Hi, we need a small ducted quadcopter for people who film indoors and close to actors. They fly it through analogue 5.8 GHz video goggles and record in 4K on board; some add a stripped 27 g action camera. We expect to sell 2,000 a year. It's the 85 mm class, measured diagonally from motor to motor, and it has to fit a 140 mm square case pocket with its aerial on, loose battery lead aside. If it brushes a wall or a person sideways, the blades mustn't touch them.

Customers already own the packs: four cells, 14.8 V, 450 mAh, 55 g, 62 x 28 x 17 mm, XT30 plug. I want at least 4 minutes of hover with pack and action camera aboard, thrust of at least twice the take-off weight, and no more than 120 g without those two. The pilot's camera is the usual 14 mm wide head with an M2 thread in each side, set by hand anywhere from level to at least 40 degrees up. Keep the usual patterns so that spares swap: 25.5 mm square for the boards, four M2 on a 9 mm circle for the motors. Settings by USB and the memory card should be reachable without taking anything apart. Leave two screw points at the back, 19 mm apart, for a light strip.

Aim for 130 euros in parts and labour. We're a small drone workshop with our own moulding and machining. Two limits: our printers only run stiff filaments, and our moulds don't fill plastic edges thinner than 0.4 mm.

# The design

**What it has to lift**

The craft is budgeted at 104 g. Pack and action camera add 82 g, so take-off is 186 g, or 0.186 x 9.81 / 4 = 0.456 N a rotor.

An 85 mm diagonal puts neighbouring rotors 60.1 mm apart. Propellers of 63.5 mm would overlap. At 40 mm, ideal hover power rises by 50.8/40, or 27%. I take 50.8 mm. Air then passes the disc at √(0.456 / (2 x 1.2 x 0.00203)) = 9.7 m/s, which ideally costs 4.4 W. At 45% efficiency, my assumption, the shaft needs about 10 W.

**Propellers below, load on top**

I set the craft out belly up, as it lies on the bench, with heights from the bench. In flight the plate is uppermost.

With the propellers above the arms, their fast outflow would strike arms, plate and boards. I put them below, so that the slower inflow passes the structure and the outflow is free. The price is noise, because the blades cut the struts' wakes. Battery and cameras sit on the plate, away from the propellers.

The craft lands on its belly cover, whose face stands 3 mm beyond the propeller screws' heads.

**A plate for thrust, a moulding for knocks**

One moulding could carry everything, but plastic arms stiff enough for motors and battery would be thick. I split the work. A 2 mm plate joins motors and payload, and a light moulded frame guards the propellers and holds the boards.

Carbon laminate would save a few grams on the plate. The mass limit has room for aluminium 7075, and the cost aim decides for it. At full thrust, about 2 N a motor, an arm is weakest at a transmitter screw hole, where about 5.6 mm of width is left: 2 x 24.5 / (5.6 x 2² / 6) = 13 MPa, or 39 MPa if the hole's edge triples it, against about 160 MPa in fatigue. Stiffness and crashes set the thickness, not thrust.

The frame is unfilled PA6, which bends where a glass-filled grade would crack. Rings, struts, motor seats, board bosses and light-strip lugs come from one mould that opens along the rotor axes, with 1 degree of draft on rings and cross walls. Each ring has a 52 mm bore. Struts hold one edge, and a lip of 55.6 mm stiffens the free one. That lip is on the outlet side, so the inlet edge stays square and the duct adds less thrust than a flared inlet would.

**Boards in the space between four circles**

A 30.5 mm board set square reaches 20.5 mm from the centre at its corners, but the ring walls begin at 15.6 mm. Turned by 45 degrees, its edges lie at 15.25 mm. Each wall is open where it comes nearest to an edge, and the rest clears the board by about 0.6 mm.

The rings are cut low beside the board, and the belly cover completes them. Its sides follow the rotor circles at 26.2 mm radius, 0.8 mm from the tips. Elsewhere the tips run inside the flared lip, with about 1 mm of gap.

The flight board sits on silicone grommets. The recorder hangs below it on the ends of the same four screws, and the transmitter lies on the plate. Its 25.5 mm square puts the transmitter's corners 19.8 mm from the centre, so receiver and capacitor sit further out, on the rear arms.

**Motor and propeller**

At about 25,000 rpm, hover torque is 10 W / 2,620 rad/s = 3.8 mN m. A motor of 5,000 rpm per volt gives 9.55 / 5,000 = 1.91 mN m per amp, so hover takes 2 A. The rated 5 A gives 9.5 mN m and the 9 A peak gives 17 mN m. Torque and thrust both follow speed squared, so that is 2.5 and 4.5 times hover thrust.

We build the motors: 13 mm stators of nine 0.35 mm sheets, twelve magnets and a 0.2 mm air gap. Two 1.5 x 4 x 2 mm bearings sit in the base's tube. Thrust pushes the rotor towards its base, so a shaft shoulder on the upper bearing carries it, and the clip only retains.

The blades are PA6, which flows into thin sections. Their edges are 0.4 mm lands, the least that our moulds fill, and the mould parts along them.

**What is tooled and what isn't**

Frame and propellers earn moulds. Laminations, at 72,000 a year, earn a progressive die. Motor bases, caps, flux rings and shafts are turned, and the plate is routed from sheet. Cover, spacers, camera stand and aerial holder are printed, which saves four moulds. The two kinds beside motors and boards are ASA, and the other two PETG. Stiff filament can't grip an aerial by stretching, so the holder has a silicone liner.

Flight board and video transmitter are made to our own layouts. Bearings, magnets, camera head, recorder, receiver, aerial, plugs and screws are bought.

**Leads**

Each motor's three leads go through a 3 mm slot in one wide strut to the flight board. The 18 AWG battery leads and a 220 µF capacitor are tied to a plate arm, which keeps pull off the solder. The camera's cable has slack for the whole tilt, and a notch in the plate's nose lets it rise when the camera is level.

The aerial lies between the rear ducts and passes them by only 7 mm. Mounted wholly behind the rings, it would make the craft about 154 mm long, too much for the case pocket.

**Building and opening it**

Motors go onto the frame first, each with two short screws, then the flight board. That board's leads are soldered while both its faces are open. The recorder follows, then the finished deck: plate, transmitter, stand, camera and aerial. Eight M2 x 10 screws clamp plate, spacers, frame and motors together. Cover and propellers go on last. For service, the eight screws come out, the cable tie is cut, and the deck's plug and the camera's plug are drawn.

**Check against the brief**

- 85 mm class: met, 85 mm on the diagonal.
- 140 mm pocket: met, 116 mm wide and about 122 mm long with the aerial.
- 120 g: met on the budget of 104 g; weigh the first craft.
- 4 minutes of hover: to be tested. At 4 A and 80% of the pack, 0.45 x 0.8 x 60 / 4 = 5.4 minutes.
- Twice the weight in thrust: to be tested. The estimate is 2.5 times at rated current.
- Blades guarded sideways: met. The tips stay within the ring's height, and its lip reaches 2.4 mm beyond them. The faces are open, so a finger can still enter there; the buyer must say whether they need guards. A hard knock may bend the ring onto the tips, so the push that closes the gap must be worked out. The manual must tell pilots to unplug the pack before they reach into a duct, and to check ring and blades after a hard knock.
- Camera tilt: met, 0 to 45 degrees against 40.
- Patterns: met. Flight board, recorder and transmitter all have the 25.5 mm square; on a 16 mm one, no transmitter of the usual pattern would fit. The motor seats are flat, because pips that stand in our base's scallops would hold a motor of another make off its seat. The four screws centre a motor as well, and their 0.1 mm of play is little beside the blades' gap of 0.8 mm.
- Pack, plug and light-strip points: met. Pack and strap take 30 of the 32.6 mm across the strap windows, the plug is an XT30, and the lug holes are 19 mm apart.
- Action camera: its lugs are on the stand, but its fit isn't shown until case and bolt are drawn.
- 4K and goggles: the recorder stores 4K; our transmitter's 5.8 GHz link is to be tested.
- USB and card: met. USB is under a dust plug in the cover, and the card draws out beneath a rear ring. It stands out by only 2 mm, so tweezers help.
- 130 euros: not costed; parts and labour must be added up before release. The aluminium plate, the one-piece frame and the printed small pieces serve it.

Weak spots:
- Full throttle would draw 30 to 38 A for seconds, above the XT30's 30 A, so the flight board holds the throttle back at 30 A. Twice the weight needs 2 x 2 = 4 A a motor, so 16 A at most for all four. There is no fuse, because a blown one would drop the craft.
- The boards rely on the rotors' draught, so they mustn't stay powered for long while the rotors stand still. The time they bear must be measured, and the transmitter held at low power until take-off.
- The transmitter's screws end 0.8 mm short of the pack, 12.75 mm from the middle, but the pad that holds the pack off reaches only 5.5 mm. A pack that tilts by 0.8 / 7.25 = 0.11 rad, or 6 degrees, touches their tips, and a crash could drive them into a cell. The pad must still be widened to 20 mm, which fits between the nuts and adds about 1 g.
- A 10 cm belly drop is estimated to use 2.6 of the 3.3 mm between recorder and transmitter, and the frame's rear ledge meets the aerial holder sooner, after about 1.3 mm. The holder must be lowered or the ledge notched to free more than 2.6 mm, and the drop then tested.
- The stator sheets are thick for this speed and lose more in the iron than thinner ones would. That loss and the winding's heat must be worked out before the die is ordered.

design.py (build123d, millimetres) builds the pieces and their assembly, and ends with product, the parts list, where each made piece names the folder of its shop programs. Its other words: bodies: what moves as one, the first standing still; joins: how the copies of a body hold; joints: a tree, each at 0 in the pose drawn; holds_by: the pair that keeps a setting, or hand, or load; lifted: off the floor for this move; flexible: thin and springy; stops: copies that meet at the end of a range; cables: drawn only; order: each copy with the way it comes from, and how far; show: about six seconds of the product at work; in_place: wound, tied or threaded where it sits; yearly: how many are made in a year; spec: the ratings, loads, sizes and flows of such a product; drives: what moves each axis; tools: tool points with their payload; balances: it walks, flies, swims or balances. Part 1 of 2:

FILE: design.py
"""Ducted pusher cinewhoop, 85 mm, lying belly up on its strap and camera stand. The nose is at -y."""

from math import atan2, degrees, hypot, radians, sin, sqrt, tan

from build123d import *


# ---------------------------------------------------------------- layout
WHEELBASE = 85
HALF = WHEELBASE / 2 / sqrt(2)  # from the middle to a rotor axis, along x and along y
CORNERS = [(-1, -1), (1, -1), (1, 1), (-1, 1)]  # rotors 1 to 4
ROTOR_AXES = [(sx * HALF, sy * HALF) for sx, sy in CORNERS]
PROP_ANGLES = [94, 64, -3, 126]
PLATE_Z, PLATE_T = 12, 2
SPACER_H = 4.5
PLATE_TOP = PLATE_Z + PLATE_T
FRAME_Z = PLATE_TOP + SPACER_H
M2, M2_PITCH, M2_CLEAR, M2_PILOT = 2, 0.4, 2.2, 1.7
HEAD_D, HEAD_H, KEY = 3.5, 1.2, 1.3  # button head and its hexagon socket
NUT_AF, NUT_H = 4, 1.6  # ISO 4032 M2
LEAD_IN = 0.3

# ---------------------------------------------------------------- duct frame; heights from the seats' underside
DRAFT = 1
SEAT_R, SEAT_T, SEAT_HOLE = 6.6, 1.5, 4.5
BORE_R, WALL_R, LIP_R, MOUTH_R = 26, 27, 27.8, 26.9
RING_Z, RING_H, LIP_T, FLARE_H = 9.5, 6, 0.6, 1.6
RING_TOP = RING_Z + RING_H
STRUT_ANGLE = 62  # of the outermost strut of the rear right duct; the others follow at 90
STRUT_W, STRUT_T, STRUT_ROOT_W = 3.4, 1.4, 10.4
RIB_W, RIB_H = 1, 0.8  # along the underside of each plain strut
KNEE_R, KNEE_Z, ROOT_Z = 15.5, 2.2, 5  # where a strut begins to sweep up, and to widen
LEAD_STRUT_W, LEAD_SLOT_W, LEAD_SLOT = 6.6, 3, (7.6, 25)  # the slotted strut, which carries the motor's leads
WEB_IN, WEB_OUT, WEB_T, WEB_R = 25.2, 34, 1.3, 6  # cross walls between neighbouring rings; the outer one is hollowed
NOTCH_ANGLE, NOTCH_Z, LOW_WALL_R, BAY_ANGLE = 27, 11.8, 26.9, 36  # the rings are lower beside the flight board
GAP_W, GAP_Z, BRIDGE_ANGLE, BRIDGE_T = 6.8, 9.1, 9.5, 1.2  # and open at its edges' middle
STACK_PITCH = 25.5  # whoop board pattern, set as a diamond
STACK_R = STACK_PITCH / sqrt(2)
LEDGE_Z, LEDGE_T, LEDGE_IN, BOSS_D, BOSS_Z = 8.5, 1.3, 20.5, 4.4, 5.5  # board bosses
COVER_SCREWS = [(side * 22.85, 0) for side in (1, -1)]  # through the side ledges, outside the top plate
LUG_X, LUG_Y, LUG_HOLE = 9.5, 53, 1.6  # rear lugs for a light strip
LUG_FACE, LUG_FOOT, LUG_R = 7, 46, 1.8
LUG_SLOTS, LUG_SLOT_W, LUG_SLOT_DEEP, LUG_ROOF = (48.2, 50.7), 1.3, 2.4, 1

# ---------------------------------------------------------------- motor 1303; heights from the base's underside
MOTOR_Z = FRAME_Z + SEAT_T
MOTOR_PCD = 9  # four M2 on a 9 mm circle
BASE_D, BASE_T, SCALLOP_D, SCALLOP_AT = 13, 2.3, 5, 6.3
TUBE_D, TUBE_TOP, COLLAR_D, STEP_D = 5.2, 6.8, 6, 3.3
TUBE_FLAT = 2.35  # from the axis: it lines up the sheets' teeth, and takes their torque
BEARING_D, BEARING_W, BEARING_SPLIT = 4, 2, 2.5  # 681XZZ, 1.5 x 4 x 2
BEARING_GRIP, SHAFT_PLAY, END_PLAY = 0.01, 0.01, 0.1  # the outer rings are pressed in; the shaft slides through the inner ones
STATOR_D, STATOR_Z, TEETH = 13, 3.6, 9  # the coils end 0.8 above the mounting screws' tips
SHEET_T, SHEETS = 0.35, 9
YOKE_D, TOOTH_W, SHOE_R, SLOT_MOUTH, SLOT_FILLET = 6.8, 1.4, 5.9, 1, 0.2
STACK_H, COAT = SHEETS * SHEET_T, 0.1  # epoxy between steel and wire
COIL_IN, COIL_OUT, COIL_SIDE, COIL_END = 3.6, 5.6, 0.7, 0.55
GLUE = 0.04  # play of a bonded seat, on the diameter
AIR_GAP, POLES, MAGNET_ANGLE, MAGNET_Z, MAGNET_H = 0.2, 12, 24, 3.5, 3.3
BELL_D, FLUX_T, FLUX_Z, FLUX_H = 16.2, 0.75, 3.3, 4  # the ring's wall carries the magnets' flux
FLUX_BORE = BELL_D - 2 * FLUX_T
SPIGOT_Z, RECESS_D, RECESS_Z = 6, 13.5, 7.8
POCKET_Z, POCKET_ANGLE = MAGNET_Z + MAGNET_H, 24.5  # twelve pockets in the cap's spigot space the magnets
RIM_Z, SHOULDER, PROP_SEAT_R, MOTOR_H = 7.6, (6.9, 9), 4, 9.8
WINDOWS, WINDOW_IN, WINDOW_OUT, WINDOW_SPREAD, WINDOW_R = 6, 4.6, 5.9, 16, 0.6
SHAFT_D, SHAFT_END, SHAFT_TOP = 1.5, -1.4, 14.3
LAND_D, LAND_GRIP = 2, 0.02  # the shaft is thicker in the cap, to suit the smallest reamer
GROOVE_D, GROOVE_W = 1.2, 0.5  # for a DIN 6799 clip 1.2, as wide as the narrowest tool
SHIM_D, SHIM_T, CLIP_D, CLIP_T = 2.3, 0.4, 2.9, 0.3
CLIP_Z = -END_PLAY - SHIM_T - CLIP_T
EDGE = 0.1  # lead-in on the motor's small parts

# ---------------------------------------------------------------- propeller, 2 inch
PROP_D, BLADES, HUB_D, HUB_H, PROP_BORE, PROP_SCREWS, PROP_HOLE = 50.8, 4, 8.6, 5, 1.52, 5, 2.1
# radius; trailing edge across and up; leading edge across and up; greatest thickness
BLADE = [(2.5, -0.6, 4.2, 0.9, 2.2, 1.1), (4.5, -1.6, 4.4, 1.5, 1.2, 1), (7, -2.8, 4.6, 2.5, 0.6, 0.9), (9.5, -3.2, 4.7, 3.1, 0.4, 0.8),
         (13, -2.7, 4.7, 3.6, 0.9, 0.75), (17, -1.9, 4.5, 4.1, 1.6, 0.7), (21, -1.1, 4.2, 4.3, 2.1, 0.7), (26, -0.1, 3.9, 4.2, 2.5, 0.7)]
BLADE_LAND, CAMBER = 0.4, 0.05  # the mould parts on a narrow land along both edges
FOIL = [(0.1, 1.1), (0.95, 1.2)]  # share of the chord, and of the thickness, at the two handles of an aerofoil's side
TIP_HEEL, TIP_RAKE, TIP_ROUND = 0.7, (24.8, 2.8), (22.6, 4.4)

# ---------------------------------------------------------------- top plate
ARM_W, ARM_END_R, PLATE_FILLET, PLATE_HOLE = 8, 7, 1.3, 4
NOSE_W, NOSE_Y = 28, -30
CABLE_NOTCH_W, CABLE_NOTCH_DEEP = 3, 2  # in the nose: the camera's cable rises in it when the socket stops on either side
RAIL_IN, RAIL_OUT = 16.3, 20.3  # a rail on each side ties the front arm to the rear one
WINDOW = [(4.5, -11), (9.5, -16), (9.5, -21)]  # right half of the opening behind the nose
EAR_R = 3.6
EAR_SCREW, NOSE_SCREWS = (0, -STACK_R), [(-11.4, -26), (11.4, -26)]
TAIL_W, TAIL_Y, TIP_W, TIP_Y = 18, 22.5, 7, 34
STRAP_X, STRAP_W, STRAP_T, STRAP_PLAY = 11, 10, 1, 0.5
VTX_PITCH = STACK_PITCH  # so that spares swap
HOLDER_SCREWS = [(0, 24.6), (0, 28.3)]
PAD_W, PAD_L, PAD_T, PAD_CORNER, PAD_Y = 11, 32, 3, 2, 6.5

# ---------------------------------------------------------------- printed pieces
WARM_FILAMENT, TOUGH_FILAMENT = "ASA", "PETG"  # beside motors and boards, and for the holders
LOBE_D, SPACER_CORE = 4.6, 10.4
SPACER_PLAY, SPACER_SPIGOT_H, SPACER_HOLLOW = 0.2, 1.6, 3  # its spigot stands in the plate, and its two pockets take the seat screws' heads
COVER_TOP, COVER_ROOF, COVER_WALL, COVER_EDGE = 39, 1.4, 1.4, 0.6
COVER_SIDE_R, COVER_TIP_R, SKIRT_PLAY = 26.2, 5.8, 0.3
COVER_Z, COVER_BOSS, COVER_PILOT = FRAME_Z + LEDGE_Z + LEDGE_T, (5, 4), 6  # two oval bosses reach down to the ledges
PORT_W, PORT_L, PORT_Y, PORT_CORNER = 9, 6, 10.5, 0.8
PORT_SEAM, DUST_PLUG_T = 0.4, 0.8  # a silicone plug shuts the USB port
STAND_T, CHEEK_T, STAND_BACK, STAND_BOSS_D, STAND_BOSS_H = 3, 2.7, -22.5, 5, 4.6
EAR_SINK = 1.6  # keeps the ear screw's head off the battery
PIVOT_Y, PIVOT_Z, PIVOT_R = -37.5, 9, 3
MOUNT_Y, MOUNT_R = -28.5, 3  # lugs for the action camera's case; an M2 bolt and its nut clear the pilot's camera at every tilt
HOLDER_FRONT, HOLDER_PILOT = 22.6, 6
HOLDER_BORE_D, LINER_D, LINER_L = 4, 4.2, 8  # a silicone liner gives the stretch fit that the stiff filament can't

# ---------------------------------------------------------------- camera, 14 mm nano; along its axis from the pivot
CAM_W, CAM_TILT, TILT_RANGE = 14, 17, (0, 45)
CASE_BACK, CASE_FRONT, NOSE_FRONT, CASE_NOSE_D, CAM_THREAD = 2.8, 1.4, 3.4, 10, 2.9
LENS_THREAD, LENS_PITCH, BARREL_BACK = 8, 0.5, 0.5  # M8 x 0.5
RING_D, RING_T, RING_RIBS = 10.6, 1.9, 36
BARREL_D, BARREL_FRONT, GLASS_D = 11.3, 9, 9
SENSOR_T, CAM_SOCKET = 1, (4.5, 3.5, 2.6)

# ---------------------------------------------------------------- boards and aerials
FC_W, FC_T, FC_CORNER, FC_HOLE, FC_TURN = 30.5, 1, 2.5, 3, 45
GROMMET_D, GROMMET_LIP, GROMMET_SQUEEZE = 4.4, 0.8, 0.3
FC_Z = FRAME_Z + LEDGE_Z + LEDGE_T + GROMMET_LIP
STACK_HEAD_Z, STACK_SCREW_L = FC_Z + FC_T + GROMMET_LIP - GROMMET_SQUEEZE, 10
FC_EDGE = 13.9  # the rows of wire holes; places on the board are in its own axes
PHASE_ROW = (1.75, 5.25, 8.75)
PHASE_HOLES = [[(-FC_EDGE, a) for a in PHASE_ROW], [(a, -FC_EDGE) for a in PHASE_ROW],
               [(FC_EDGE, -a) for a in PHASE_ROW], [(-a, FC_EDGE) for a in PHASE_ROW]]
BATTERY_HOLES = [(3.8, 13), (8.3, 13)]
CAPACITOR_HOLES = [(2.5, 10), (2.5, 8)]
RECORDER_HOLES = [(a, -FC_EDGE) for a in (-9.25, -7.5, -5.75)]
DECK_HOLES = [(-FC_EDGE, -2 - 1.5 * k) for k in range(6)]
USB_Y, USB_SHELL, USB_MOUTH = 10, (7.5, 2.5, 8), (6.9, 1.85, 3.5)  # upright USB Micro-B socket, its mouth just under the dust plug
CONTACT_GRIP = 0.04  # by which a plug or card is thicker than the gap between its socket's contacts
USB_TONGUE, USB_KEY = (5, 0.6), 0.75
SH_PITCH, SH_SOCKET, SH_MOUTH, SH_GRIP = 1, (4.25, 2.95), (3, 1.9), 2  # JST SH: depth and height of socket and mouth, and what the plug stands out
DVR_W, DVR_T, DVR_PARTS = 29, 1, 1.6
DVR_SOCKET = (-1.75, -10)
DVR_CAMERA_AT, DVR_CAMERA_SOCKET, CAMERA_PLUG_T = (-12, 1.2), (4, 5, 1.1), 0.5  # under the recorder
DVR_Z = FRAME_Z + BOSS_Z - DVR_T
CARD, CARD_OUT = (15, 11, 0.8), 2  # microSD, and how far it stands out of its slot
CARD_V, CARD_SLOT = 3.5, (14, 13)  # it draws out under the rear right ring, beside the slotted strut
VTX_W, VTX_T, VTX_CORNER, VTX_LIFT, SLEEVE_D = 29, 0.8, 1.75, 2, 4  # the frame may bend 3.3 before the boards meet
VTX_Z = PLATE_TOP + VTX_LIFT
VTX_HOLES = [(a, 13.2) for a in (6, 7.5, 9)]  # for the receiver's leads
VTX_SOCKET, DECK_SOCKET_X = (-1.5, 7.5), -9.6
RX_SIZE, RX_AT = (15, 10.5, 3), 28  # on the rear right arm, between the transmitter's corner and the motor's spacer
ANTENNA_TILT, ANTENNA_Y, ANTENNA_Z = 15, 26, 21.2  # where the stem begins
STEM_D, STEM_L, CAP_D, CAP_L = 3.3, 29.5, 14, 9
CAPACITOR_D, CAPACITOR_L, CAPACITOR_AT, CAPACITOR_ASIDE = 6.3, 11, 20.2, 3.2  # on the rear left arm, clear of the transmitter's corner and of the strut above it
TIE_W, TIE_T, TIE_AT = 2.5, 0.8, 26.7
TIED_LEADS = [(6.1, 6.2), (7.25, 4.4)]  # the battery's leads under the tie, beside and above the arm's middle
PHASE_D, SIGNAL_D, BATTERY_D, COAX_D, CAMERA_CABLE_D = 0.8, 0.6, 2.1, 1.1, 1.2  # 28, 30 and 18 AWG silicone wire, 1.13 coax, and a bundle of micro-coax
PLUG_SIZE, PLUG_PINS, PLUG_CUP = (10.2, 10, 5.2), 5, 3  # XT30
PLUG_AT, PLUG_TURN = (-43.5, 64.5, PLUG_SIZE[2] / 2), 40

BOTTOM, TOP = (Align.CENTER, Align.CENTER, Align.MIN), (Align.CENTER, Align.CENTER, Align.MAX)
LEAN = tan(radians(DRAFT))


def upright(angle, origin=(0, 0, 0)):
    """The upright plane that points along an angle."""
    return Plane(origin=origin, x_dir=(*polar(1, angle), 0), z_dir=(*polar(1, angle - 90), 0))


def lead_angle(sx, sy):
    """The way from a rotor axis along its slotted strut."""
    x, y = polar(1, STRUT_ANGLE + 180)
    return degrees(atan2(sy * y, sx * x))


def pilot_hole(depth):
    """For an M2 screw that forms its own thread; its mouth lies at the origin, and looks up."""
    with BuildPart() as hole:
        with BuildSketch(Plane.XZ):
            Polygon((0, 0), (M2_PILOT / 2 + LEAD_IN, 0), (M2_PILOT / 2, -LEAD_IN), (M2_PILOT / 2, -depth), (0, -depth), align=None)
        revolve(axis=Axis.Z)
    return hole.part


def spacer_angle(sx, sy):
    """The way to the pair of a motor's holes that lies nearer to the line of the plate's arm."""
    return lead_angle(sx, sy) - 45 * sx * sy


def motor_holes(turn):
    """One pair of holes of each motor."""
    return [(sx * HALF + x, sy * HALF + y) for sx, sy in CORNERS for side in (1, -1) for x, y in [polar(side * MOTOR_PCD / 2, spacer_angle(sx, sy) + turn)]]


# ================================================================ duct frame
def strut_back():
    """The upper edge of a strut, from the seat to the ring."""
    with BuildLine() as back:
        ramp = Line((SEAT_R, SEAT_T), (KNEE_R, KNEE_Z))
        TangentArc(ramp @ 1, (BORE_R, RING_Z), tangent=ramp % 1)
    return back.line


def bore_side():
    """A duct's bore, with its flared mouth."""
    with BuildLine() as side:
        wall = Line((BORE_R, RING_Z), (BORE_R + LEAN * (RING_H - FLARE_H), RING_TOP - FLARE_H))
        TangentArc(wall @ 1, (MOUTH_R, RING_TOP), tangent=wall % 1)
    return side.line


def strut_dish(deeper=0):
    """A sector of the dished shell from which struts and ribs are cut, about +x."""
    foot = (WALL_R, RING_Z - 1 - deeper)
    with BuildPart() as dish:
        with BuildSketch(upright(-40)):
            with BuildLine():
                add(strut_back())
                belly = Line((SEAT_R, -deeper), (KNEE_R + 0.8 + deeper / 2, KNEE_Z - STRUT_T - deeper))
                TangentArc(belly @ 1, foot, tangent=belly % 1)
                Polyline(foot, (WALL_R, RING_Z), (BORE_R, RING_Z))
                Line(belly @ 0, (SEAT_R, SEAT_T))
            make_face()
        revolve(axis=Axis.Z, revolution_arc=80)
    return dish.part


def strut_rib():
    dish = strut_dish(RIB_H)
    with BuildPart() as rib:
        add(dish)
        Box(2 * LIP_R, RIB_W, 2 * RING_TOP, mode=Mode.INTERSECT)
    return rib.part


def swept_strut():
    """One plain strut along +x, which widens into the ring."""
    dish, rib = strut_dish(), strut_rib()
    with BuildPart() as strut:
        add(dish)
        with BuildSketch(Plane.YZ):
            with BuildLine():
                flank = Line((STRUT_W / 2, -1), (STRUT_W / 2, ROOT_Z))
                TangentArc(flank @ 1, (STRUT_ROOT_W / 2, RING_Z), tangent=flank % 1)
                Polyline((STRUT_ROOT_W / 2, RING_Z), (STRUT_ROOT_W / 2, RING_TOP), (0, RING_TOP))
                Line((0, -1), flank @ 0)
                mirror(about=Plane.YZ)
            make_face()
        extrude(amount=LIP_R, mode=Mode.INTERSECT)
        add(rib)
    return strut.part


def slotted_strut():
    """The wide strut along +x."""
    dish = strut_dish()
    with BuildPart() as strut:
        add(dish)
        with BuildSketch(Plane.XY.offset(-1)):
            Rectangle(2 * LIP_R, LEAD_STRUT_W)
            with Locations((sum(LEAD_SLOT) / 2, 0)):
                RectangleRounded(LEAD_SLOT[1] - LEAD_SLOT[0], LEAD_SLOT_W, 0.5, mode=Mode.SUBTRACT)
        extrude(amount=RING_TOP, mode=Mode.INTERSECT)
    return strut.part


def duct():
    """The rear right duct about its own axis: ring, struts and motor seat. The board bay lies toward 225 degrees."""
    struts, lead_strut = swept_strut(), slotted_strut()
    with BuildPart() as part:
        with BuildSketch(upright(225)):  # ring
            with BuildLine():
                add(bore_side())
                wall = Line((WALL_R, RING_Z), (WALL_R + LEAN * 3.6, RING_Z + 3.6))
                TangentArc(wall @ 1, (LIP_R, RING_TOP - LIP_T), tangent=wall % 1)
                Polyline((LIP_R, RING_TOP - LIP_T), (LIP_R, RING_TOP), (MOUTH_R, RING_TOP))
                Line((BORE_R, RING_Z), (WALL_R, RING_Z))
            make_face()
        revolve(axis=Axis.Z)
        with BuildSketch(upright(225 - BAY_ANGLE)):  # full wall under the cover's tips
            Polygon((WALL_R - 0.3, RING_Z), (LIP_R + 0.2, RING_Z), (LIP_R + 0.1, RING_TOP), (WALL_R + 0.2, RING_TOP), align=None)
        revolve(axis=Axis.Z, revolution_arc=2 * BAY_ANGLE)
        with BuildSketch(upright(225 - BRIDGE_ANGLE)):  # bridge under the gap
            Polygon((BORE_R, GAP_Z - BRIDGE_T), (WALL_R, GAP_Z - BRIDGE_T), (WALL_R, RING_Z), (BORE_R, RING_Z), align=None)
        revolve(axis=Axis.Z, revolution_arc=2 * BRIDGE_ANGLE)
        Cylinder(SEAT_R, SEAT_T, align=BOTTOM)
        with PolarLocations(0, 3, STRUT_ANGLE - 90, 270):
            add(struts)
        with Locations(Rot(0, 0, STRUT_ANGLE + 180)):
            add(lead_strut)
        with BuildSketch(upright(225 - NOTCH_ANGLE)):  # the wall is low and thin beside the board
            Polygon((LOW_WALL_R, 0), (LIP_R + 1, 0), (LIP_R + 1, RING_TOP + 1), (BORE_R - 1, RING_TOP + 1), (BORE_R - 1, NOTCH_Z), (LOW_WALL_R, NOTCH_Z), align=None)
        revolve(axis=Axis.Z, revolution_arc=2 * NOTCH_ANGLE, mode=Mode.SUBTRACT)
        with Locations(Location((*polar(BORE_R, 225), GAP_Z), 225)):
            Box(4, GAP_W, RING_H, align=BOTTOM, mode=Mode.SUBTRACT)
        Cylinder(SEAT_HOLE / 2, SEAT_T, align=BOTTOM, mode=Mode.SUBTRACT)
        with PolarLocations(MOTOR_PCD / 2, 4, STRUT_ANGLE + 45):
            Cylinder(M2_CLEAR / 2, SEAT_T, align=BOTTOM, mode=Mode.SUBTRACT)
    return part.part


def ring_room(*centres):
    """All that lies inside the middle of the rings' walls: webs, ledges and lugs end there."""
    with BuildPart() as room:
        with BuildSketch(Plane.XZ):
            Polygon((0, 0), (BORE_R + 0.5, 0), (BORE_R + 0.5, RING_TOP - 2), (MOUTH_R + 0.4, RING_TOP), (MOUTH_R + 0.4, RING_TOP + 1), (0, RING_TOP + 1), align=None)
        one = revolve(axis=Axis.Z, mode=Mode.PRIVATE)
        with Locations(*centres):
            add(one)
    return room.part


def web():
    """What joins the two rear rings: two cross walls, and a ledge with the boss of one stack screw."""
    room, lean, pilot = ring_room((-HALF, HALF), (HALF, HALF)), LEAN * RING_H, pilot_hole(LEDGE_Z + LEDGE_T - BOSS_Z)
    with BuildPart() as part:
        with BuildSketch(Plane.YZ):
            Polygon((WEB_IN - lean, RING_Z), (WEB_IN + WEB_T - lean, RING_Z), (WEB_IN + WEB_T, RING_TOP), (WEB_IN, RING_TOP), align=None)
        extrude(amount=5, both=True)
        hollow = (0, WEB_OUT + WEB_T + WEB_R, 0)
        with BuildSketch(upright(215, hollow)):
            Polygon((WEB_R + lean, RING_Z), (WEB_R + WEB_T - lean, RING_Z), (WEB_R + WEB_T, RING_TOP), (WEB_R, RING_TOP), align=None)
        revolve(axis=Axis(hollow, (0, 0, 1)), revolution_arc=110)
        with BuildSketch(Plane.XY.offset(LEDGE_Z)):
            with Locations((0, LEDGE_IN)):
                Rectangle(12, WEB_IN + 0.5 - LEDGE_IN, align=(Align.CENTER, Align.MIN))
            SlotCenterPoint((0, LEDGE_IN), (0, STACK_R), BOSS_D)
        extrude(amount=LEDGE_T)
        with Locations((0, STACK_R, BOSS_Z)):
            Cone(BOSS_D / 2 - 0.2, BOSS_D / 2 - 0.1, LEDGE_Z - BOSS_Z, align=BOTTOM)
        with Locations((0, STACK_R, LEDGE_Z + LEDGE_T)):
            add(pilot, mode=Mode.SUBTRACT)
        add(room, mode=Mode.SUBTRACT)
    return part.part


def lug():
    """The right rear lug: a screw hole, and two grooves toward its twin."""
    room = ring_room((HALF, HALF))
    with BuildPart() as part:
        with BuildSketch(Plane.XY.offset(RING_TOP)) as plan:
            Polygon((LUG_FACE, LUG_FOOT - 2), (LUG_X + 6, LUG_Y - 1), (LUG_X + LUG_R, LUG_Y), (LUG_X, LUG_Y + 0.5), (LUG_FACE, LUG_Y + 0.5), align=None)
            with Locations((LUG_X, LUG_Y)):
                Circle(LUG_R + 0.1)
        extrude(plan.sketch, amount=-RING_H, taper=DRAFT)
        with BuildSketch(Plane.XY.offset(RING_Z)):
            with Locations(*[(LUG_FACE, y) for y in LUG_SLOTS]):
                Rectangle(2 * LUG_SLOT_DEEP, LUG_SLOT_W)
        extrude(amount=RING_H - LUG_ROOF, taper=DRAFT, mode=Mode.SUBTRACT)
        with Locations((LUG_X, LUG_Y, RING_Z)):
            Cone(LUG_HOLE / 2 + 0.06, LUG_HOLE / 2, RING_H, align=BOTTOM, mode=Mode.SUBTRACT)
        add(room, mode=Mode.SUBTRACT)
    return part.part


def make_duct_frame():
    one_duct, one_web, one_lug = duct(), web(), lug()
    with BuildPart() as frame:
        with Locations((HALF, HALF)):
            add(one_duct)
        mirror(about=Plane.XZ)
        add(one_lug)
        mirror(about=Plane.YZ)
        with PolarLocations(0, 4):
            add(one_web)
        with Locations(*[(x, y, LEDGE_Z) for x, y in COVER_SCREWS]):
            Cylinder(M2_CLEAR / 2, LEDGE_T, align=BOTTOM, mode=Mode.SUBTRACT)
    return frame.part


# ================================================================ propellers
def chord_point(row, share, lift=0):
    """A point of a blade's section: share 0 is the trailing edge and 1 the leading one, lift is above the camber line."""
    r, y0, z0, y1, z1, _ = row
    bow = CAMBER * hypot(y1 - y0, z1 - z0) * 4 * share * (1 - share)
    return Vector(r, y0 + (y1 - y0) * share, z0 + (z1 - z0) * share - bow + lift)


def blade():
    with BuildPart() as part:
        sections = []
        for row in BLADE:
            steep = hypot(row[3] - row[1], row[4] - row[2]) / (row[3] - row[1])  # from a thickness to a height
            handles = [(0, BLADE_LAND), *[(share, part * row[5]) for share, part in FOIL], (1, BLADE_LAND)]
            with BuildLine() as foil:
                sides = [[chord_point(row, share, side * t * steep / 2) for share, t in handles] for side in (1, -1)]
                for points in sides:
                    Bezier(*points)
                Line(sides[0][0], sides[1][0])
                Line(sides[0][-1], sides[1][-1])
            sections.append(Face(foil.wire()))
        loft(sections)
        with BuildSketch(Plane.XY.offset(-1)):  # raked tip
            with BuildLine():
                rake = Line((PROP_D / 2 - 0.05, TIP_HEEL), TIP_RAKE)
                TangentArc(rake @ 1, TIP_ROUND, tangent=rake % 1)
                heel = TangentArc(rake @ 0, (PROP_D / 2 - 1, -0.6), tangent=-(rake % 0))
                Polyline(heel @ 1, (PROP_D / 2 - 1, -2), (PROP_D, -2), (PROP_D, HUB_D), (TIP_ROUND[0], HUB_D), TIP_ROUND)
            make_face()
        extrude(amount=2 * HUB_H, dir=(0, 0, 1), mode=Mode.SUBTRACT)
    return part.part


def make_propeller_ccw():
    one_blade = blade()
    with BuildPart() as prop:
        with BuildSketch(upright(45)):  # drafted both ways from its middle
            end = HUB_D / 2 - LEAN * HUB_H / 2
            Polygon((0, 0), (end, 0), (HUB_D / 2, HUB_H / 2), (end, HUB_H - 0.2), (end - 0.2, HUB_H), (0, HUB_H), align=None)
        revolve(axis=Axis.Z)
        with PolarLocations(0, BLADES):
            add(one_blade)
        Cylinder(PROP_BORE / 2, HUB_H, align=BOTTOM, mode=Mode.SUBTRACT)
        with GridLocations(PROP_SCREWS, 0, 2, 1):
            Cylinder(PROP_HOLE / 2, HUB_H, align=BOTTOM, mode=Mode.SUBTRACT)
    return prop.part


def make_propeller_cw():
    other_hand = make_propeller_ccw()
    with BuildPart() as prop:
        mirror(other_hand, about=Plane.XZ)
    return prop.part


# ================================================================ motor
def make_motor_base():
    seat = (BEARING_D - BEARING_GRIP) / 2
    with BuildPart() as base:
        with BuildSketch(Plane.XZ):
            Polygon((seat + EDGE, 0), (BASE_D / 2, 0), (BASE_D / 2, BASE_T), (COLLAR_D / 2, BASE_T), (COLLAR_D / 2, STATOR_Z), (TUBE_D / 2, STATOR_Z),
                    (TUBE_D / 2, TUBE_TOP - EDGE), (TUBE_D / 2 - EDGE, TUBE_TOP), (seat + EDGE, TUBE_TOP), (seat, TUBE_TOP - EDGE), (seat, TUBE_TOP - BEARING_W),
                    (STEP_D / 2, TUBE_TOP - BEARING_W), (STEP_D / 2, BEARING_W), (seat, BEARING_W), (seat, EDGE), align=None)
        revolve(axis=Axis.Z)
        with Locations((-TUBE_FLAT, 0, STATOR_Z)):
            Box(1, TUBE_D, TUBE_TOP, align=(Align.MAX, Align.CENTER, Align.MIN), mode=Mode.SUBTRACT)
        with PolarLocations(SCALLOP_AT, 4):  # the leads leave through the one at +x
            Cylinder(SCALLOP_D / 2, BASE_T, align=BOTTOM, mode=Mode.SUBTRACT)
        with PolarLocations(MOTOR_PCD / 2, 4, 45):
            Cylinder(M2 / 2, BASE_T, align=BOTTOM, mode=Mode.SUBTRACT)
    return base.part


def bell_crown():
    """The cap's outline from its rim over the shoulder to the propeller's seat."""
    with BuildLine() as crown:
        TangentArc((BELL_D / 2, RIM_Z), SHOULDER, tangent=(0, 1))
        Line(SHOULDER, (PROP_SEAT_R, MOTOR_H))
    return crown.line


def window_corners():
    """Centres of the three corners of the bell's window at +x."""
    return [(WINDOW_IN, 0), polar(WINDOW_OUT, -WINDOW_SPREAD), polar(WINDOW_OUT, WINDOW_SPREAD)]


def make_bell_cap():
    spigot, seam = (FLUX_BORE - GLUE) / 2, FLUX_Z + FLUX_H
    with BuildPart() as cap:
        with BuildSketch(Plane.XZ):
            with BuildLine():
                add(bell_crown())
                Polyline((PROP_SEAT_R, MOTOR_H), (LAND_D / 2, MOTOR_H), (LAND_D / 2, RECESS_Z), (RECESS_D / 2, RECESS_Z), (RECESS_D / 2, SPIGOT_Z), (spigot - EDGE, SPIGOT_Z),
                         (spigot, SPIGOT_Z + EDGE), (spigot, seam), (BELL_D / 2 - EDGE, seam), (BELL_D / 2, seam + EDGE), (BELL_D / 2, RIM_Z))
            make_face()
        revolve(axis=Axis.Z)
        with BuildSketch(Plane.XY.offset(SPIGOT_Z)):
            with PolarLocations(0, POLES):
                Polygon(*[polar(r, side * POCKET_ANGLE / 2) for r, side in ((WINDOW_OUT, -1), (BELL_D, -1), (BELL_D, 1), (WINDOW_OUT, 1))], align=None)
        extrude(amount=POCKET_Z - SPIGOT_Z, mode=Mode.SUBTRACT)
        with BuildSketch(mode=Mode.PRIVATE) as window:
            Polygon(*window_corners(), align=None)
            offset(amount=WINDOW_R)
        with BuildSketch(Plane.XY.offset(SPIGOT_Z)):
            with PolarLocations(0, WINDOWS, 180 / WINDOWS):
                add(window.sketch)
            with GridLocations(PROP_SCREWS, 0, 2, 1):
                Circle(M2 / 2)
        extrude(amount=MOTOR_H, mode=Mode.SUBTRACT)
    return cap.part


def make_flux_ring():
    with BuildPart() as ring:
        Cylinder(BELL_D / 2, FLUX_H, align=BOTTOM)
        chamfer(ring.edges().filter_by(GeomType.CIRCLE), EDGE)
        Cylinder(FLUX_BORE / 2, FLUX_H, align=BOTTOM, mode=Mode.SUBTRACT)
    return ring.part


def make_shaft():
    r, land, groove = (SHAFT_D - SHAFT_PLAY) / 2, (LAND_D + LAND_GRIP) / 2, CLIP_Z
    with BuildPart() as shaft:
        with BuildSketch(Plane.XZ):
            Polygon((0, SHAFT_END), (r - EDGE, SHAFT_END), (r, SHAFT_END + EDGE), (r, groove), (GROOVE_D / 2, groove), (GROOVE_D / 2, groove + GROOVE_W), (r, groove + GROOVE_W),
                    (r, TUBE_TOP), (land, TUBE_TOP), (land, MOTOR_H - 2 * EDGE), (land - EDGE, MOTOR_H - EDGE), (r, MOTOR_H - EDGE), (r, SHAFT_TOP - EDGE), (r - EDGE, SHAFT_TOP), (0, SHAFT_TOP), align=None)
        revolve(axis=Axis.Z)
    return shaft.part


def stator_slot():
    """The slot at +x between two teeth, open through its mouth."""
    with BuildSketch() as slot:
        Circle(SHOE_R)
        Circle(YOKE_D / 2, mode=Mode.SUBTRACT)
        Polygon((0, 0), polar(STATOR_D, -180 / TEETH), polar(STATOR_D, 180 / TEETH), align=None, mode=Mode.INTERSECT)
        for side in (1, -1):
            Rectangle(2 * STATOR_D, TOOTH_W, rotation=side * 180 / TEETH, mode=Mode.SUBTRACT)
        fillet(slot.vertices(), SLOT_FILLET)
        with Locations((STATOR_D / 2, 0)):
            Rectangle(2, SLOT_MOUTH)
    return slot.sketch


def stator_plan():
    slot = stator_slot()
    with BuildSketch() as plan:
        Circle(STATOR_D / 2)
        with BuildSketch(mode=Mode.SUBTRACT):
            Circle((TUBE_D + GLUE) / 2)
            with Locations((-TUBE_FLAT - GLUE / 2, 0)):
                Rectangle(1, TUBE_D, align=(Align.MAX, Align.CENTER), mode=Mode.SUBTRACT)
        with PolarLocations(0, TEETH):
            add(slot, mode=Mode.SUBTRACT)
    return plan.sketch


def make_lamination():
    plan = stator_plan()
    with BuildPart() as sheet:
        extrude(plan, amount=SHEET_T)
    return sheet.part


def make_stator_coat():
    """It lines the slots and covers both ends of the stack; the bore and the pole faces are masked."""
    plan, slot = stator_plan(), stator_slot()
    with BuildPart() as coat:
        with BuildSketch(mode=Mode.PRIVATE) as lined:
            offset(slot, amount=-COAT, kind=Kind.INTERSECTION)
        with BuildSketch(Plane.XY.offset(-COAT)):
            Circle((SHOE_R + STATOR_D / 2) / 2)
            Circle(COLLAR_D / 2 + COAT, mode=Mode.SUBTRACT)
            with PolarLocations(0, TEETH):
                add(lined.sketch, mode=Mode.SUBTRACT)
        extrude(amount=STACK_H + 2 * COAT)
        extrude(plan, amount=STACK_H, mode=Mode.SUBTRACT)
    return coat.part


def make_winding():
    """Nine coils, and the ring of jumpers and star point round the base's collar, clear of the screws."""
    wide, high, turn = TOOTH_W + 2 * COAT, STACK_H + 2 * COAT, (COIL_OUT - COIL_IN) / 5
    with BuildPart() as coil:
        for k in range(5):  # three turns stand proud of the layer beneath, and the coil narrows with its slot
            r, proud = COIL_IN + k * turn, 0 if k % 2 else 0.12
            with BuildSketch(Plane.YZ.offset(r)):
                with Locations((0, STACK_H / 2)):
                    RectangleRounded(min(wide + 2 * COIL_SIDE, 2 * r * tan(radians(180 / TEETH)) - 0.1), high + 2 * (COIL_END + proud), 0.8)
                    Rectangle(wide, high, mode=Mode.SUBTRACT)
            extrude(amount=turn)
    with BuildPart() as winding:
        with PolarLocations(0, TEETH, 180 / TEETH):
            add(coil.part)
        with BuildSketch(Plane.XY.offset(-COAT - COIL_END)):
            Circle(COIL_IN + 0.2)
            Circle(COLLAR_D / 2 + 0.1, mode=Mode.SUBTRACT)
        extrude(amount=0.5)
    return winding.part


def make_magnet():
    with BuildPart() as magnet:
        with BuildSketch(upright(-MAGNET_ANGLE / 2)):
            with Locations((STATOR_D / 2 + AIR_GAP, 0)):
                Rectangle((FLUX_BORE - GLUE - STATOR_D) / 2 - AIR_GAP, MAGNET_H, align=Align.MIN)
        revolve(axis=Axis.Z, revolution_arc=MAGNET_ANGLE)
    return magnet.part


def sleeve(outside, bore, length):
    with BuildPart() as part:
        Cylinder(outside / 2, length, align=BOTTOM)
        Cylinder(bore / 2, length, align=BOTTOM, mode=Mode.SUBTRACT)
    return part.part


def make_bearing_outer_ring():
    with BuildPart() as ring:
        add(sleeve(BEARING_D, BEARING_SPLIT, BEARING_W))
        with Locations((0, 0, 0), (0, 0, BEARING_W)):  # the shields lie below the ring's faces
            Cylinder(STEP_D / 2, 0.2, mode=Mode.SUBTRACT)
    return ring.part


def make_bearing_inner_ring():
    return sleeve(BEARING_SPLIT - 0.1, SHAFT_D, BEARING_W)


def make_shim():
    return sleeve(SHIM_D, SHAFT_D + 0.05, SHIM_T)


def make_clip():
    with BuildPart() as clip:
        with BuildSketch():
            Circle(CLIP_D / 2)
            Circle(GROOVE_D / 2, mode=Mode.SUBTRACT)
            Polygon((0, -0.5), (0.5, -0.5), (CLIP_D / 2, -0.9), (CLIP_D / 2, 0.9), (0.5, 0.5), (0, 0.5), align=None, mode=Mode.SUBTRACT)
        extrude(amount=CLIP_T)
    return clip.part


# ================================================================ top plate and what it carries
def plate_outline():
    with BuildSketch() as plan:
        for angle in (45, -45):
            Rectangle(WHEELBASE, ARM_W, rotation=angle)
        with PolarLocations(WHEELBASE / 2, 4, 45):
            Circle(ARM_END_R)
        Rectangle(2 * RAIL_OUT, 2 * (RAIL_OUT - ARM_W / sqrt(2)))
        with Locations((0, NOSE_Y)):
            Rectangle(NOSE_W, NOSE_W / 2 - NOSE_Y, align=(Align.CENTER, Align.MIN))
        Rectangle(TAIL_W, TAIL_Y, align=(Align.CENTER, Align.MIN))
        Rectangle(TIP_W, TIP_Y, align=(Align.CENTER, Align.MIN))
        fillet([v for v in plan.vertices() if hypot(v.X, v.Y) < WHEELBASE / 2], PLATE_FILLET)
        with Locations((0, NOSE_Y)):
            SlotOverall(2 * CABLE_NOTCH_DEEP, CABLE_NOTCH_W, rotation=90, mode=Mode.SUBTRACT)
    return plan.sketch


def plate_window():
    with BuildSketch() as plan:
        Polygon(*[(-x, y) for x, y in WINDOW], *WINDOW[::-1], align=None)
        SlotCenterPoint((0, NOSE_Y), EAR_SCREW, 2 * EAR_R, mode=Mode.SUBTRACT)
        fillet([v for v in plan.vertices() if abs(v.Y - EAR_SCREW[1]) > 0.1], 0.9)
    return plan.sketch


def strap_window():
    """The right one, between the arms and the rail."""
    inner, ends = STRAP_X - STRAP_T / 2 - STRAP_PLAY, (STRAP_W / 2 + 2 * STRAP_PLAY, RAIL_IN - ARM_W / sqrt(2))
    with BuildSketch() as plan:
        Polygon((inner, -ends[0]), (RAIL_IN, -ends[1]), (RAIL_IN, ends[1]), (inner, ends[0]), align=None)
        fillet(plan.vertices(), PLATE_FILLET)
    return plan.sketch


VTX_SCREWS = [(sx * VTX_PITCH / 2, sy * VTX_PITCH / 2) for sx, sy in CORNERS]
MOTOR_SCREWS, SEAT_SCREWS = motor_holes(0), motor_holes(90)  # one pair holds the plate too; the other holds only the motor on its seat
PLATE_SCREWS = MOTOR_SCREWS + [EAR_SCREW] + NOSE_SCREWS + VTX_SCREWS + HOLDER_SCREWS


def make_top_plate():
    outline, window, side_window = plate_outline(), plate_window(), strap_window()
    with BuildPart() as plate:
        with BuildSketch():
            add(outline)
            add(window, mode=Mode.SUBTRACT)
            with PolarLocations(0, 2):
                add(side_window, mode=Mode.SUBTRACT)
            with Locations(*ROTOR_AXES):
                Circle(PLATE_HOLE / 2, mode=Mode.SUBTRACT)
            with Locations(*PLATE_SCREWS):
                Circle(M2_CLEAR / 2, mode=Mode.SUBTRACT)
        extrude(amount=PLATE_T)
    return plate.part


def make_motor_spacer():
    """Its origin lies on the plate's top; the long screws pass at +x and -x."""
    spigot, pocket = (PLATE_HOLE - SPACER_PLAY) / 2, (HEAD_D + SPACER_PLAY) / 2
    with BuildPart() as spacer:
        with BuildSketch() as plan:
            Circle(SPACER_CORE / 2)
            with PolarLocations(MOTOR_PCD / 2, 4):
                Circle(LOBE_D / 2)
            fillet(plan.vertices(), 1)
            with PolarLocations(MOTOR_PCD / 2, 2):
                Circle(M2_CLEAR / 2, mode=Mode.SUBTRACT)
        extrude(amount=SPACER_H)
        with BuildSketch(Plane.XZ):
            Polygon((0, 0), (0, -SPACER_SPIGOT_H), (spigot - 2 * LEAD_IN, -SPACER_SPIGOT_H), (spigot, 2 * LEAD_IN - SPACER_SPIGOT_H), (spigot, 0), align=None)
        revolve(axis=Axis.Z)
        with Locations((0, 0, SPACER_H - SPACER_HOLLOW)):  # under the end of the shaft
            Cylinder(PLATE_HOLE / 2, SPACER_HOLLOW, align=BOTTOM, mode=Mode.SUBTRACT)
        seat_screw = (0, MOTOR_PCD / 2, SPACER_H)
        with BuildSketch(upright(0, seat_screw)):
            Polygon((0, 0), (0, -HEAD_H - SPACER_PLAY), (pocket - 0.6, -HEAD_H - SPACER_PLAY), (pocket, -HEAD_H / 2), (pocket, 0), align=None)
        one = revolve(axis=Axis(seat_screw, (0, 0, 1)), mode=Mode.SUBTRACT)
        mirror(one, about=Plane.XZ, mode=Mode.SUBTRACT)
    return spacer.part


def cover_plan(inset):
    """Four sides that follow the ducts' bores, and four round tips."""
    side, tip = COVER_SIDE_R + inset, COVER_TIP_R - inset
    reach = HALF - sqrt((side + tip) ** 2 - HALF**2)
    touch = Vector(HALF, HALF) + (Vector(reach, 0) - Vector(HALF, HALF)) * side / (side + tip)
    with BuildSketch() as plan:
        with BuildLine():
            for turn in range(0, 360, 90):
                a, b, c = (p.rotate(Axis.Z, turn) for p in (Vector(touch.X, -touch.Y), touch, Vector(touch.Y, touch.X)))
                ThreePointArc(a, polar(reach + tip, turn), b)
                ThreePointArc(b, polar(WHEELBASE / 2 - side, turn + 45), c)
        make_face()
    return plan.sketch


def make_belly_cover():
    top, rim, skirt = COVER_TOP - COVER_Z, FRAME_Z + RING_TOP - COVER_Z, FRAME_Z + NOTCH_Z + SKIRT_PLAY - COVER_Z
    outside, inside, pilot = cover_plan(0), cover_plan(COVER_WALL), pilot_hole(COVER_PILOT)
    with BuildPart() as cover:
        with BuildSketch(Plane.XY.offset(skirt)):
            add(outside)
        extrude(amount=top - skirt)
        chamfer(cover.edges().group_by(Axis.Z)[-1], COVER_EDGE)
        with BuildSketch(Plane.XY.offset(skirt)):
            add(inside)
        extrude(amount=top - COVER_ROOF - skirt, mode=Mode.SUBTRACT)
        with BuildSketch(Plane.XY.offset(skirt)):  # the tips stand on the rings; the sides reach down into their notches
            with PolarLocations(HALF - COVER_SIDE_R * sin(radians(45 - NOTCH_ANGLE)) - 2 * SKIRT_PLAY, 4):
                Rectangle(10, 20, align=(Align.MIN, Align.CENTER))
        extrude(amount=rim - skirt, mode=Mode.SUBTRACT)
        with BuildSketch():
            with Locations(*COVER_SCREWS):
                SlotOverall(*COVER_BOSS, rotation=90)
            add(outside, mode=Mode.INTERSECT)
        extrude(amount=top - COVER_ROOF)
        with Locations(*[Pos(x, y) * Rot(180, 0, 0) for x, y in COVER_SCREWS]):
            add(pilot, mode=Mode.SUBTRACT)
        with BuildSketch(Plane.XY.offset(top - COVER_ROOF)):  # port over the USB socket
            with Locations((0, PORT_Y)):
                RectangleRounded(PORT_W, PORT_L, PORT_CORNER)
        extrude(amount=COVER_ROOF, mode=Mode.SUBTRACT)
    return cover.part


def make_camera_stand():
    """Its origin lies on the plate's underside, below the middle."""
    pivot, mount = (PIVOT_Y, PIVOT_Z - PLATE_Z), (MOUNT_Y, MOUNT_R - PLATE_Z)
    with BuildPart() as stand:
        with BuildSketch(Plane.YZ.offset(CAM_W / 2)):
            with BuildLine():
                square = degrees(atan2(mount[1] - pivot[1], mount[0] - pivot[0])) - 90  # to the line from pivot to lug
                brow, toe = Vector(pivot) + Vector(polar(PIVOT_R, square)), Vector(mount) + Vector(polar(MOUNT_R, square))
                heel, crown = (MOUNT_Y + MOUNT_R, mount[1]), (PIVOT_Y, pivot[1] + PIVOT_R)
                Polyline(heel, (heel[0], 0), crown)
                RadiusArc(crown, brow, -PIVOT_R)
                Line(brow, toe)
                RadiusArc(toe, heel, -MOUNT_R)
            make_face()
            with Locations(pivot, mount):
                Circle(M2_CLEAR / 2, mode=Mode.SUBTRACT)
        extrude(amount=CHEEK_T, dir=(1, 0, 0))
        mirror(about=Plane.YZ)
        with BuildSketch(Plane.XY.offset(-STAND_T)):
            with Locations((0, (NOSE_Y + STAND_BACK) / 2)):
                RectangleRounded(NOSE_W, STAND_BACK - NOSE_Y, PLATE_FILLET)
            SlotCenterPoint((0, STAND_BACK), EAR_SCREW, 2 * EAR_R - 0.6)
            with Locations(EAR_SCREW):
                Circle(M2_CLEAR / 2, mode=Mode.SUBTRACT)
        extrude(amount=STAND_T)
        with Locations((*EAR_SCREW, -STAND_T)):
            Cylinder(PLATE_HOLE / 2, EAR_SINK, align=BOTTOM, mode=Mode.SUBTRACT)
        with Locations(*[(x, y, -STAND_BOSS_H) for x, y in NOSE_SCREWS]):
            Cylinder(STAND_BOSS_D / 2, STAND_BOSS_H, align=BOTTOM)
            Cylinder(M2_PILOT / 2, STAND_BOSS_H, align=BOTTOM, mode=Mode.SUBTRACT)
    return stand.part


HOLDER_BORE = Plane(origin=(0, ANTENNA_Y, ANTENNA_Z - PLATE_TOP), x_dir=(1, 0, 0), z_dir=(0, *polar(1, -ANTENNA_TILT)))


def make_antenna_holder():
    """Its origin lies on the plate's top, above the middle."""
    with BuildPart() as holder:
        with BuildSketch(HOLDER_BORE):
            SlotCenterPoint((0, 10), (0, 0), TIP_W)
            Circle(HOLDER_BORE_D / 2, mode=Mode.SUBTRACT)
        extrude(amount=15, both=True)
        with Locations((0, (HOLDER_FRONT + TIP_Y) / 2)):
            Box(2 * TIP_W, TIP_Y - HOLDER_FRONT, 20, align=BOTTOM, mode=Mode.INTERSECT)
        with Locations(*HOLDER_SCREWS):
            Cylinder(M2_PILOT / 2, HOLDER_PILOT, align=BOTTOM, mode=Mode.SUBTRACT)
    return holder.part


def make_battery_pad():
    with BuildPart() as pad:
        with BuildSketch():
            RectangleRounded(PAD_W, PAD_L, PAD_CORNER)
        extrude(amount=PAD_T)
    return pad.part

def make_battery_strap():
    """Closed round the empty battery space, with its spare length lapped inside."""
    with BuildPart() as strap:
        with BuildSketch(Plane.XZ) as loop:
            for inset, mode in ((0, Mode.ADD), (STRAP_T, Mode.SUBTRACT)):
                with BuildSketch(mode=Mode.PRIVATE) as side:
                    with Locations((0, inset)):
                        Rectangle(2 * STRAP_X + STRAP_T - 2 * inset, PLATE_TOP + STRAP_T - 2 * inset, align=(Align.CENTER, Align.MIN))
                    fillet(side.vertices().group_by(Axis.Y)[0], 6 - inset)
                    fillet(side.vertices().group_by(Axis.Y)[-1], 1.4 - inset)
                add(side.sketch, mode=mode)
            with Locations((0, STRAP_T)):
                Rectangle(16, STRAP_T, align=(Align.CENTER, Align.MIN))
        extrude(amount=STRAP_W / 2, both=True)
    return strap.part


# ================================================================ camera; it looks along -y
def make_camera_case():
    with BuildPart() as case:
        with BuildSketch(Plane.XZ.offset(-CASE_BACK)):
            RectangleRounded(CAM_W, CAM_W, 1)
        extrude(amount=CASE_BACK + NOSE_FRONT)
        with BuildSketch():  # the corners fall away toward the lens
            Polygon((LENS_THREAD / 2, CASE_BACK), (LENS_THREAD / 2, -NOSE_FRONT), (CASE_NOSE_D / 2, -NOSE_FRONT), (CAM_W / 2 + 0.1, -CASE_FRONT - 1), (CAM_W * 0.7, -CASE_FRONT + 0.6), (CAM_W * 0.7, CASE_BACK), align=None)
        revolve(axis=Axis.Y, mode=Mode.INTERSECT)
        with Locations(Plane.YZ.offset(CAM_W / 2), Plane.YZ.offset(-CAM_W / 2)):
            Cylinder(M2 / 2, 2 * CAM_THREAD, mode=Mode.SUBTRACT)
    return case.part


def make_lock_ring():
    with BuildPart() as ring:
        with BuildSketch(Plane.XZ.offset(NOSE_FRONT)):
            Circle(RING_D / 2)
            Circle(LENS_THREAD / 2, mode=Mode.SUBTRACT)
            with PolarLocations(RING_D / 2, RING_RIBS):
                Rectangle(0.35, 0.35, rotation=45, mode=Mode.SUBTRACT)
        extrude(amount=RING_T)
    return ring.part


def make_lens_barrel():
    back = NOSE_FRONT + RING_T + 0.3
    with BuildPart() as barrel:
        with BuildSketch() as side:
            Polygon((0, BARREL_BACK), (LENS_THREAD / 2, BARREL_BACK), (LENS_THREAD / 2, -back), (BARREL_D / 2, -back), (BARREL_D / 2, -BARREL_FRONT), (GLASS_D / 2 + 0.3, -BARREL_FRONT),
                    (GLASS_D / 2, -BARREL_FRONT + 0.3), (GLASS_D / 2, -BARREL_FRONT + 1.2), (0, -BARREL_FRONT + 1.2), align=None)
            fillet(side.vertices().group_by(Axis.X)[-1], 0.4)
        revolve(axis=Axis.Y)
    return barrel.part


def make_lens_glass():
    with BuildPart() as glass:
        with BuildSketch():
            with BuildLine():
                Polyline((0, -BARREL_FRONT), (0, -BARREL_FRONT + 1.2), (GLASS_D / 2, -BARREL_FRONT + 1.2), (GLASS_D / 2, -BARREL_FRONT + 0.6))
                TangentArc((0, -BARREL_FRONT), (GLASS_D / 2, -BARREL_FRONT + 0.6), tangent=(1, 0))
            make_face()
        revolve(axis=Axis.Y)
    return glass.part


def make_sensor_board():
    with BuildPart() as board:
        with BuildSketch(Plane.XZ.offset(-CASE_BACK)):
            RectangleRounded(CAM_W - 0.4, CAM_W - 0.2, 0.8)
        extrude(amount=-SENSOR_T)
        with Locations((0, CASE_BACK, 0)):
            Box(5, 0.8, 4.5, align=(Align.CENTER, Align.MAX, Align.CENTER))  # image sensor
        with Locations((0, CASE_BACK + SENSOR_T, CAM_W / 2 - 1)):
            Box(*CAM_SOCKET, align=(Align.CENTER, Align.MIN, Align.MAX))
    return board.part


# ================================================================ boards, aerials, supply
def square_board(width, thickness, corner, pitch, hole):
    with BuildPart() as board:
        with BuildSketch():
            RectangleRounded(width, width, corner)
            with GridLocations(pitch, pitch, 2, 2):
                Circle(hole / 2, mode=Mode.SUBTRACT)
        extrude(amount=thickness)
    return board.part


def make_flight_board():
    return square_board(FC_W, FC_T, FC_CORNER, STACK_PITCH, FC_HOLE)


def make_video_transmitter():
    return square_board(VTX_W, VTX_T, VTX_CORNER, VTX_PITCH, M2_CLEAR)


def camera_contacts(grip=0):
    """The nose of the camera cable's plug, which fills its socket; one cut corner is the key."""
    wide, long, deep = DVR_CAMERA_SOCKET
    with BuildPart() as nose:
        with BuildSketch() as plan:
            Rectangle(wide - 1 + grip, long - 1 + grip)
            chamfer(plan.vertices().group_by(Axis.X)[0].sort_by(Axis.Y)[0], 0.6)
        extrude(amount=-deep)
    return nose.part


def make_recorder_board():
    bare = square_board(DVR_W, DVR_T, (DVR_W - STACK_PITCH) / 2, STACK_PITCH, M2_CLEAR)
    nose = camera_contacts()
    with BuildPart() as board:
        add(bare)
        with Locations((5, -4, -DVR_PARTS)):
            Box(11, 11, DVR_PARTS, align=BOTTOM)  # processor under its shield
        with Locations((-5.5, -7, -0.9), (-7, 7, DVR_T)):
            Box(5, 8, 0.9, align=BOTTOM)  # memory and regulator
        with Locations((DVR_W / 2, CARD_V, DVR_T + DVR_PARTS / 2)):
            Box(*CARD_SLOT, DVR_PARTS, align=(Align.MAX, Align.CENTER, Align.CENTER))
            Box(CARD[0] - CARD_OUT, CARD[1], CARD[2] - CONTACT_GRIP, align=(Align.MAX, Align.CENTER, Align.CENTER), mode=Mode.SUBTRACT)
        with Locations(DVR_CAMERA_AT):
            Box(*DVR_CAMERA_SOCKET, align=TOP)
            add(nose, mode=Mode.SUBTRACT)
    return board.part


def make_camera_plug():
    """It is pressed up into the recorder's socket; its cable leaves toward -x."""
    nose, (wide, long, deep) = camera_contacts(CONTACT_GRIP), DVR_CAMERA_SOCKET
    with BuildPart() as plug:
        add(nose)
        with Locations((0, 0, -deep)):
            Box(wide, long, CAMERA_PLUG_T, align=TOP)
    return plug.part


def make_memory_card():
    """Its grip lies at the origin, and its contacts toward -x."""
    long, wide, thick = CARD
    with BuildPart() as card:
        with BuildSketch() as plan:
            Polygon((0, -wide / 2), (0, wide / 2), (-8.6, wide / 2), (-9.9, wide / 2 - 1.3), (-long, wide / 2 - 1.3), (-long, -wide / 2), align=None)
            fillet(plan.vertices().group_by(Axis.X)[0] + plan.vertices().group_by(Axis.X)[-1], 0.8)
        extrude(amount=thick / 2, both=True)
    return card.part


def sh_mouth(ways, grip=0):
    """The section that a JST SH plug and its socket share; the ribs along its foot are the key."""
    with BuildSketch() as section:
        with Locations((0, (SH_SOCKET[1] - SH_MOUTH[1]) / 2)):
            Rectangle(ways * SH_PITCH + 0.2 + grip, SH_MOUTH[1] + grip / 2, align=(Align.CENTER, Align.MIN))
            Rectangle(ways * SH_PITCH + 1, 0.6, align=(Align.CENTER, Align.MIN))
    return section.sketch


def sh_socket(ways):
    """Its mouth lies over the origin, and looks along -y."""
    mouth = sh_mouth(ways)
    with BuildPart() as socket:
        Box(ways * SH_PITCH + 2, *SH_SOCKET, align=(Align.CENTER, Align.MIN, Align.MIN))
        with BuildSketch(Plane.XZ):
            add(mouth)
        extrude(amount=-SH_MOUTH[0], mode=Mode.SUBTRACT)
    return socket.part


def sh_plug(ways):
    mouth = sh_mouth(ways, CONTACT_GRIP)
    with BuildPart() as plug:
        with Locations((0, 0, SH_SOCKET[1] / 2)):
            Box(ways * SH_PITCH + 1, SH_GRIP, SH_SOCKET[1] - 0.3, align=(Align.CENTER, Align.MAX, Align.CENTER))
        with BuildSketch(Plane.XZ):
            add(mouth)
        extrude(amount=-SH_MOUTH[0])
    return plug.part


def make_recorder_socket():
    return sh_socket(len(RECORDER_HOLES))


def make_recorder_plug():
    return sh_plug(len(RECORDER_HOLES))


def make_deck_socket():
    return sh_socket(len(DECK_HOLES))


def make_deck_plug():
    return sh_plug(len(DECK_HOLES))


def usb_mouth():
    """USB Micro-B: two corners are cut off, and the contacts' tongue stands in it."""
    with BuildSketch() as section:
        Rectangle(*USB_MOUTH[:2])
        chamfer(section.vertices().group_by(Axis.Y)[0], USB_KEY)
        with Locations((0, 0.2)):
            Rectangle(*USB_TONGUE, mode=Mode.SUBTRACT)
    return section.sketch


def make_usb_socket():
    mouth = usb_mouth()
    with BuildPart() as socket:
        with BuildSketch():
            RectangleRounded(*USB_SHELL[:2], 0.5)
        extrude(amount=USB_SHELL[2])
        with BuildSketch(Plane.XY.offset(USB_SHELL[2])):
            add(mouth)
        extrude(amount=-USB_MOUTH[2], mode=Mode.SUBTRACT)
    return socket.part


def make_dust_plug():
    """Its origin lies in the socket's mouth; its head is picked out by the longer lip."""
    mouth = usb_mouth()
    with BuildPart() as plug:
        with BuildSketch():
            with Locations((0, PORT_Y - USB_Y)):
                RectangleRounded(PORT_W - 2 * PORT_SEAM, PORT_L - 2 * PORT_SEAM, PORT_CORNER - PORT_SEAM)
        extrude(amount=DUST_PLUG_T)
        extrude(mouth, amount=LEAD_IN - USB_MOUTH[2], dir=(0, 0, 1))
    return plug.part


def make_grommet():
    with BuildPart() as grommet:
        add(sleeve(GROMMET_D, M2, FC_T + 2 * GROMMET_LIP))
        with Locations((0, 0, GROMMET_LIP)):
            add(sleeve(GROMMET_D + 1, FC_HOLE, FC_T), mode=Mode.SUBTRACT)
    return grommet.part


def make_board_spacer():
    return sleeve(SLEEVE_D, M2_CLEAR, VTX_LIFT)


def make_receiver():
    with BuildPart() as receiver:
        Box(*RX_SIZE, align=BOTTOM)
        fillet(receiver.edges().filter_by(Axis.X), 0.8)
    return receiver.part


def make_antenna():
    """Along +y from the start of its stem."""
    with BuildPart() as antenna:
        with BuildSketch() as side:
            Polygon((0, 0), (STEM_D / 2, 0), (STEM_D / 2, STEM_L - 2), (STEM_D / 2 + 1, STEM_L + 1), (CAP_D / 2 - 1.5, STEM_L + 1), (CAP_D / 2 - 1, STEM_L),
                    (CAP_D / 2, STEM_L), (CAP_D / 2, STEM_L + CAP_L), (0, STEM_L + CAP_L), align=None)
            fillet(side.vertices().group_by(Axis.X)[-1].sort_by(Axis.Y)[-1], 2)
        revolve(axis=Axis.Y)
    return antenna.part


def make_antenna_liner():
    """As stretched over the stem, before the holder squeezes it."""
    return sleeve(LINER_D, STEM_D, LINER_L)


def make_capacitor():
    """Along +x from the end where its leads leave."""
    with BuildPart() as can:
        with BuildSketch(Plane.YZ):
            Circle(CAPACITOR_D / 2)
        extrude(amount=CAPACITOR_L)
        fillet(can.edges().filter_by(GeomType.CIRCLE), 0.5)
    return can.part


def make_cable_tie():
    """Closed round an arm of the plate, the capacitor on it and the battery's leads; its origin is on the arm's top."""
    with BuildPart() as tie:
        with BuildSketch(Plane.YZ):
            Rectangle(ARM_W, PLATE_T, align=(Align.CENTER, Align.MAX))
            with Locations((-CAPACITOR_ASIDE, CAPACITOR_D / 2)):
                Circle(CAPACITOR_D / 2)
            with Locations(*[(-beside, above) for beside, above in TIED_LEADS]):
                Circle(BATTERY_D / 2)
            bundle = make_hull()
            offset(amount=TIE_T)
            add(bundle, mode=Mode.SUBTRACT)
        extrude(amount=TIE_W / 2, both=True)
        with Locations((0, 0, -PLATE_T - TIE_T - 2.4)):
            Box(4, 4, 2.8, align=BOTTOM)  # ratchet head
    return tie.part


def make_battery_plug():
    """XT30 male; its mouth looks along +y, and its origin lies on its back."""
    wide, long, high = PLUG_SIZE
    with BuildPart() as plug:
        with BuildSketch(Plane.XZ) as face:
            Rectangle(wide, high)
            fillet(face.vertices().group_by(Axis.X)[-1], 2)  # the round side is the key, and minus
            fillet(face.vertices().group_by(Axis.X)[0], 0.9)
        extrude(amount=-long)
        with BuildSketch(Plane.XZ.offset(-long)):
            add(face.sketch_local)
            offset(amount=-0.6)
            with GridLocations(PLUG_PINS, 0, 2, 1):
                Circle(1, mode=Mode.SUBTRACT)
        extrude(amount=6, mode=Mode.SUBTRACT)
    return plug.part


def make_plug_sleeve():
    """Shrunk over a solder cup and the end of its lead."""
    with BuildPart() as cup:
        with BuildSketch():
            Polygon((0, 0), (0, -PLUG_CUP - 2), (1.2, -PLUG_CUP - 2), (1.5, -PLUG_CUP), (1.5, 0), align=None)
        revolve(axis=Axis.Y)
    return cup.part
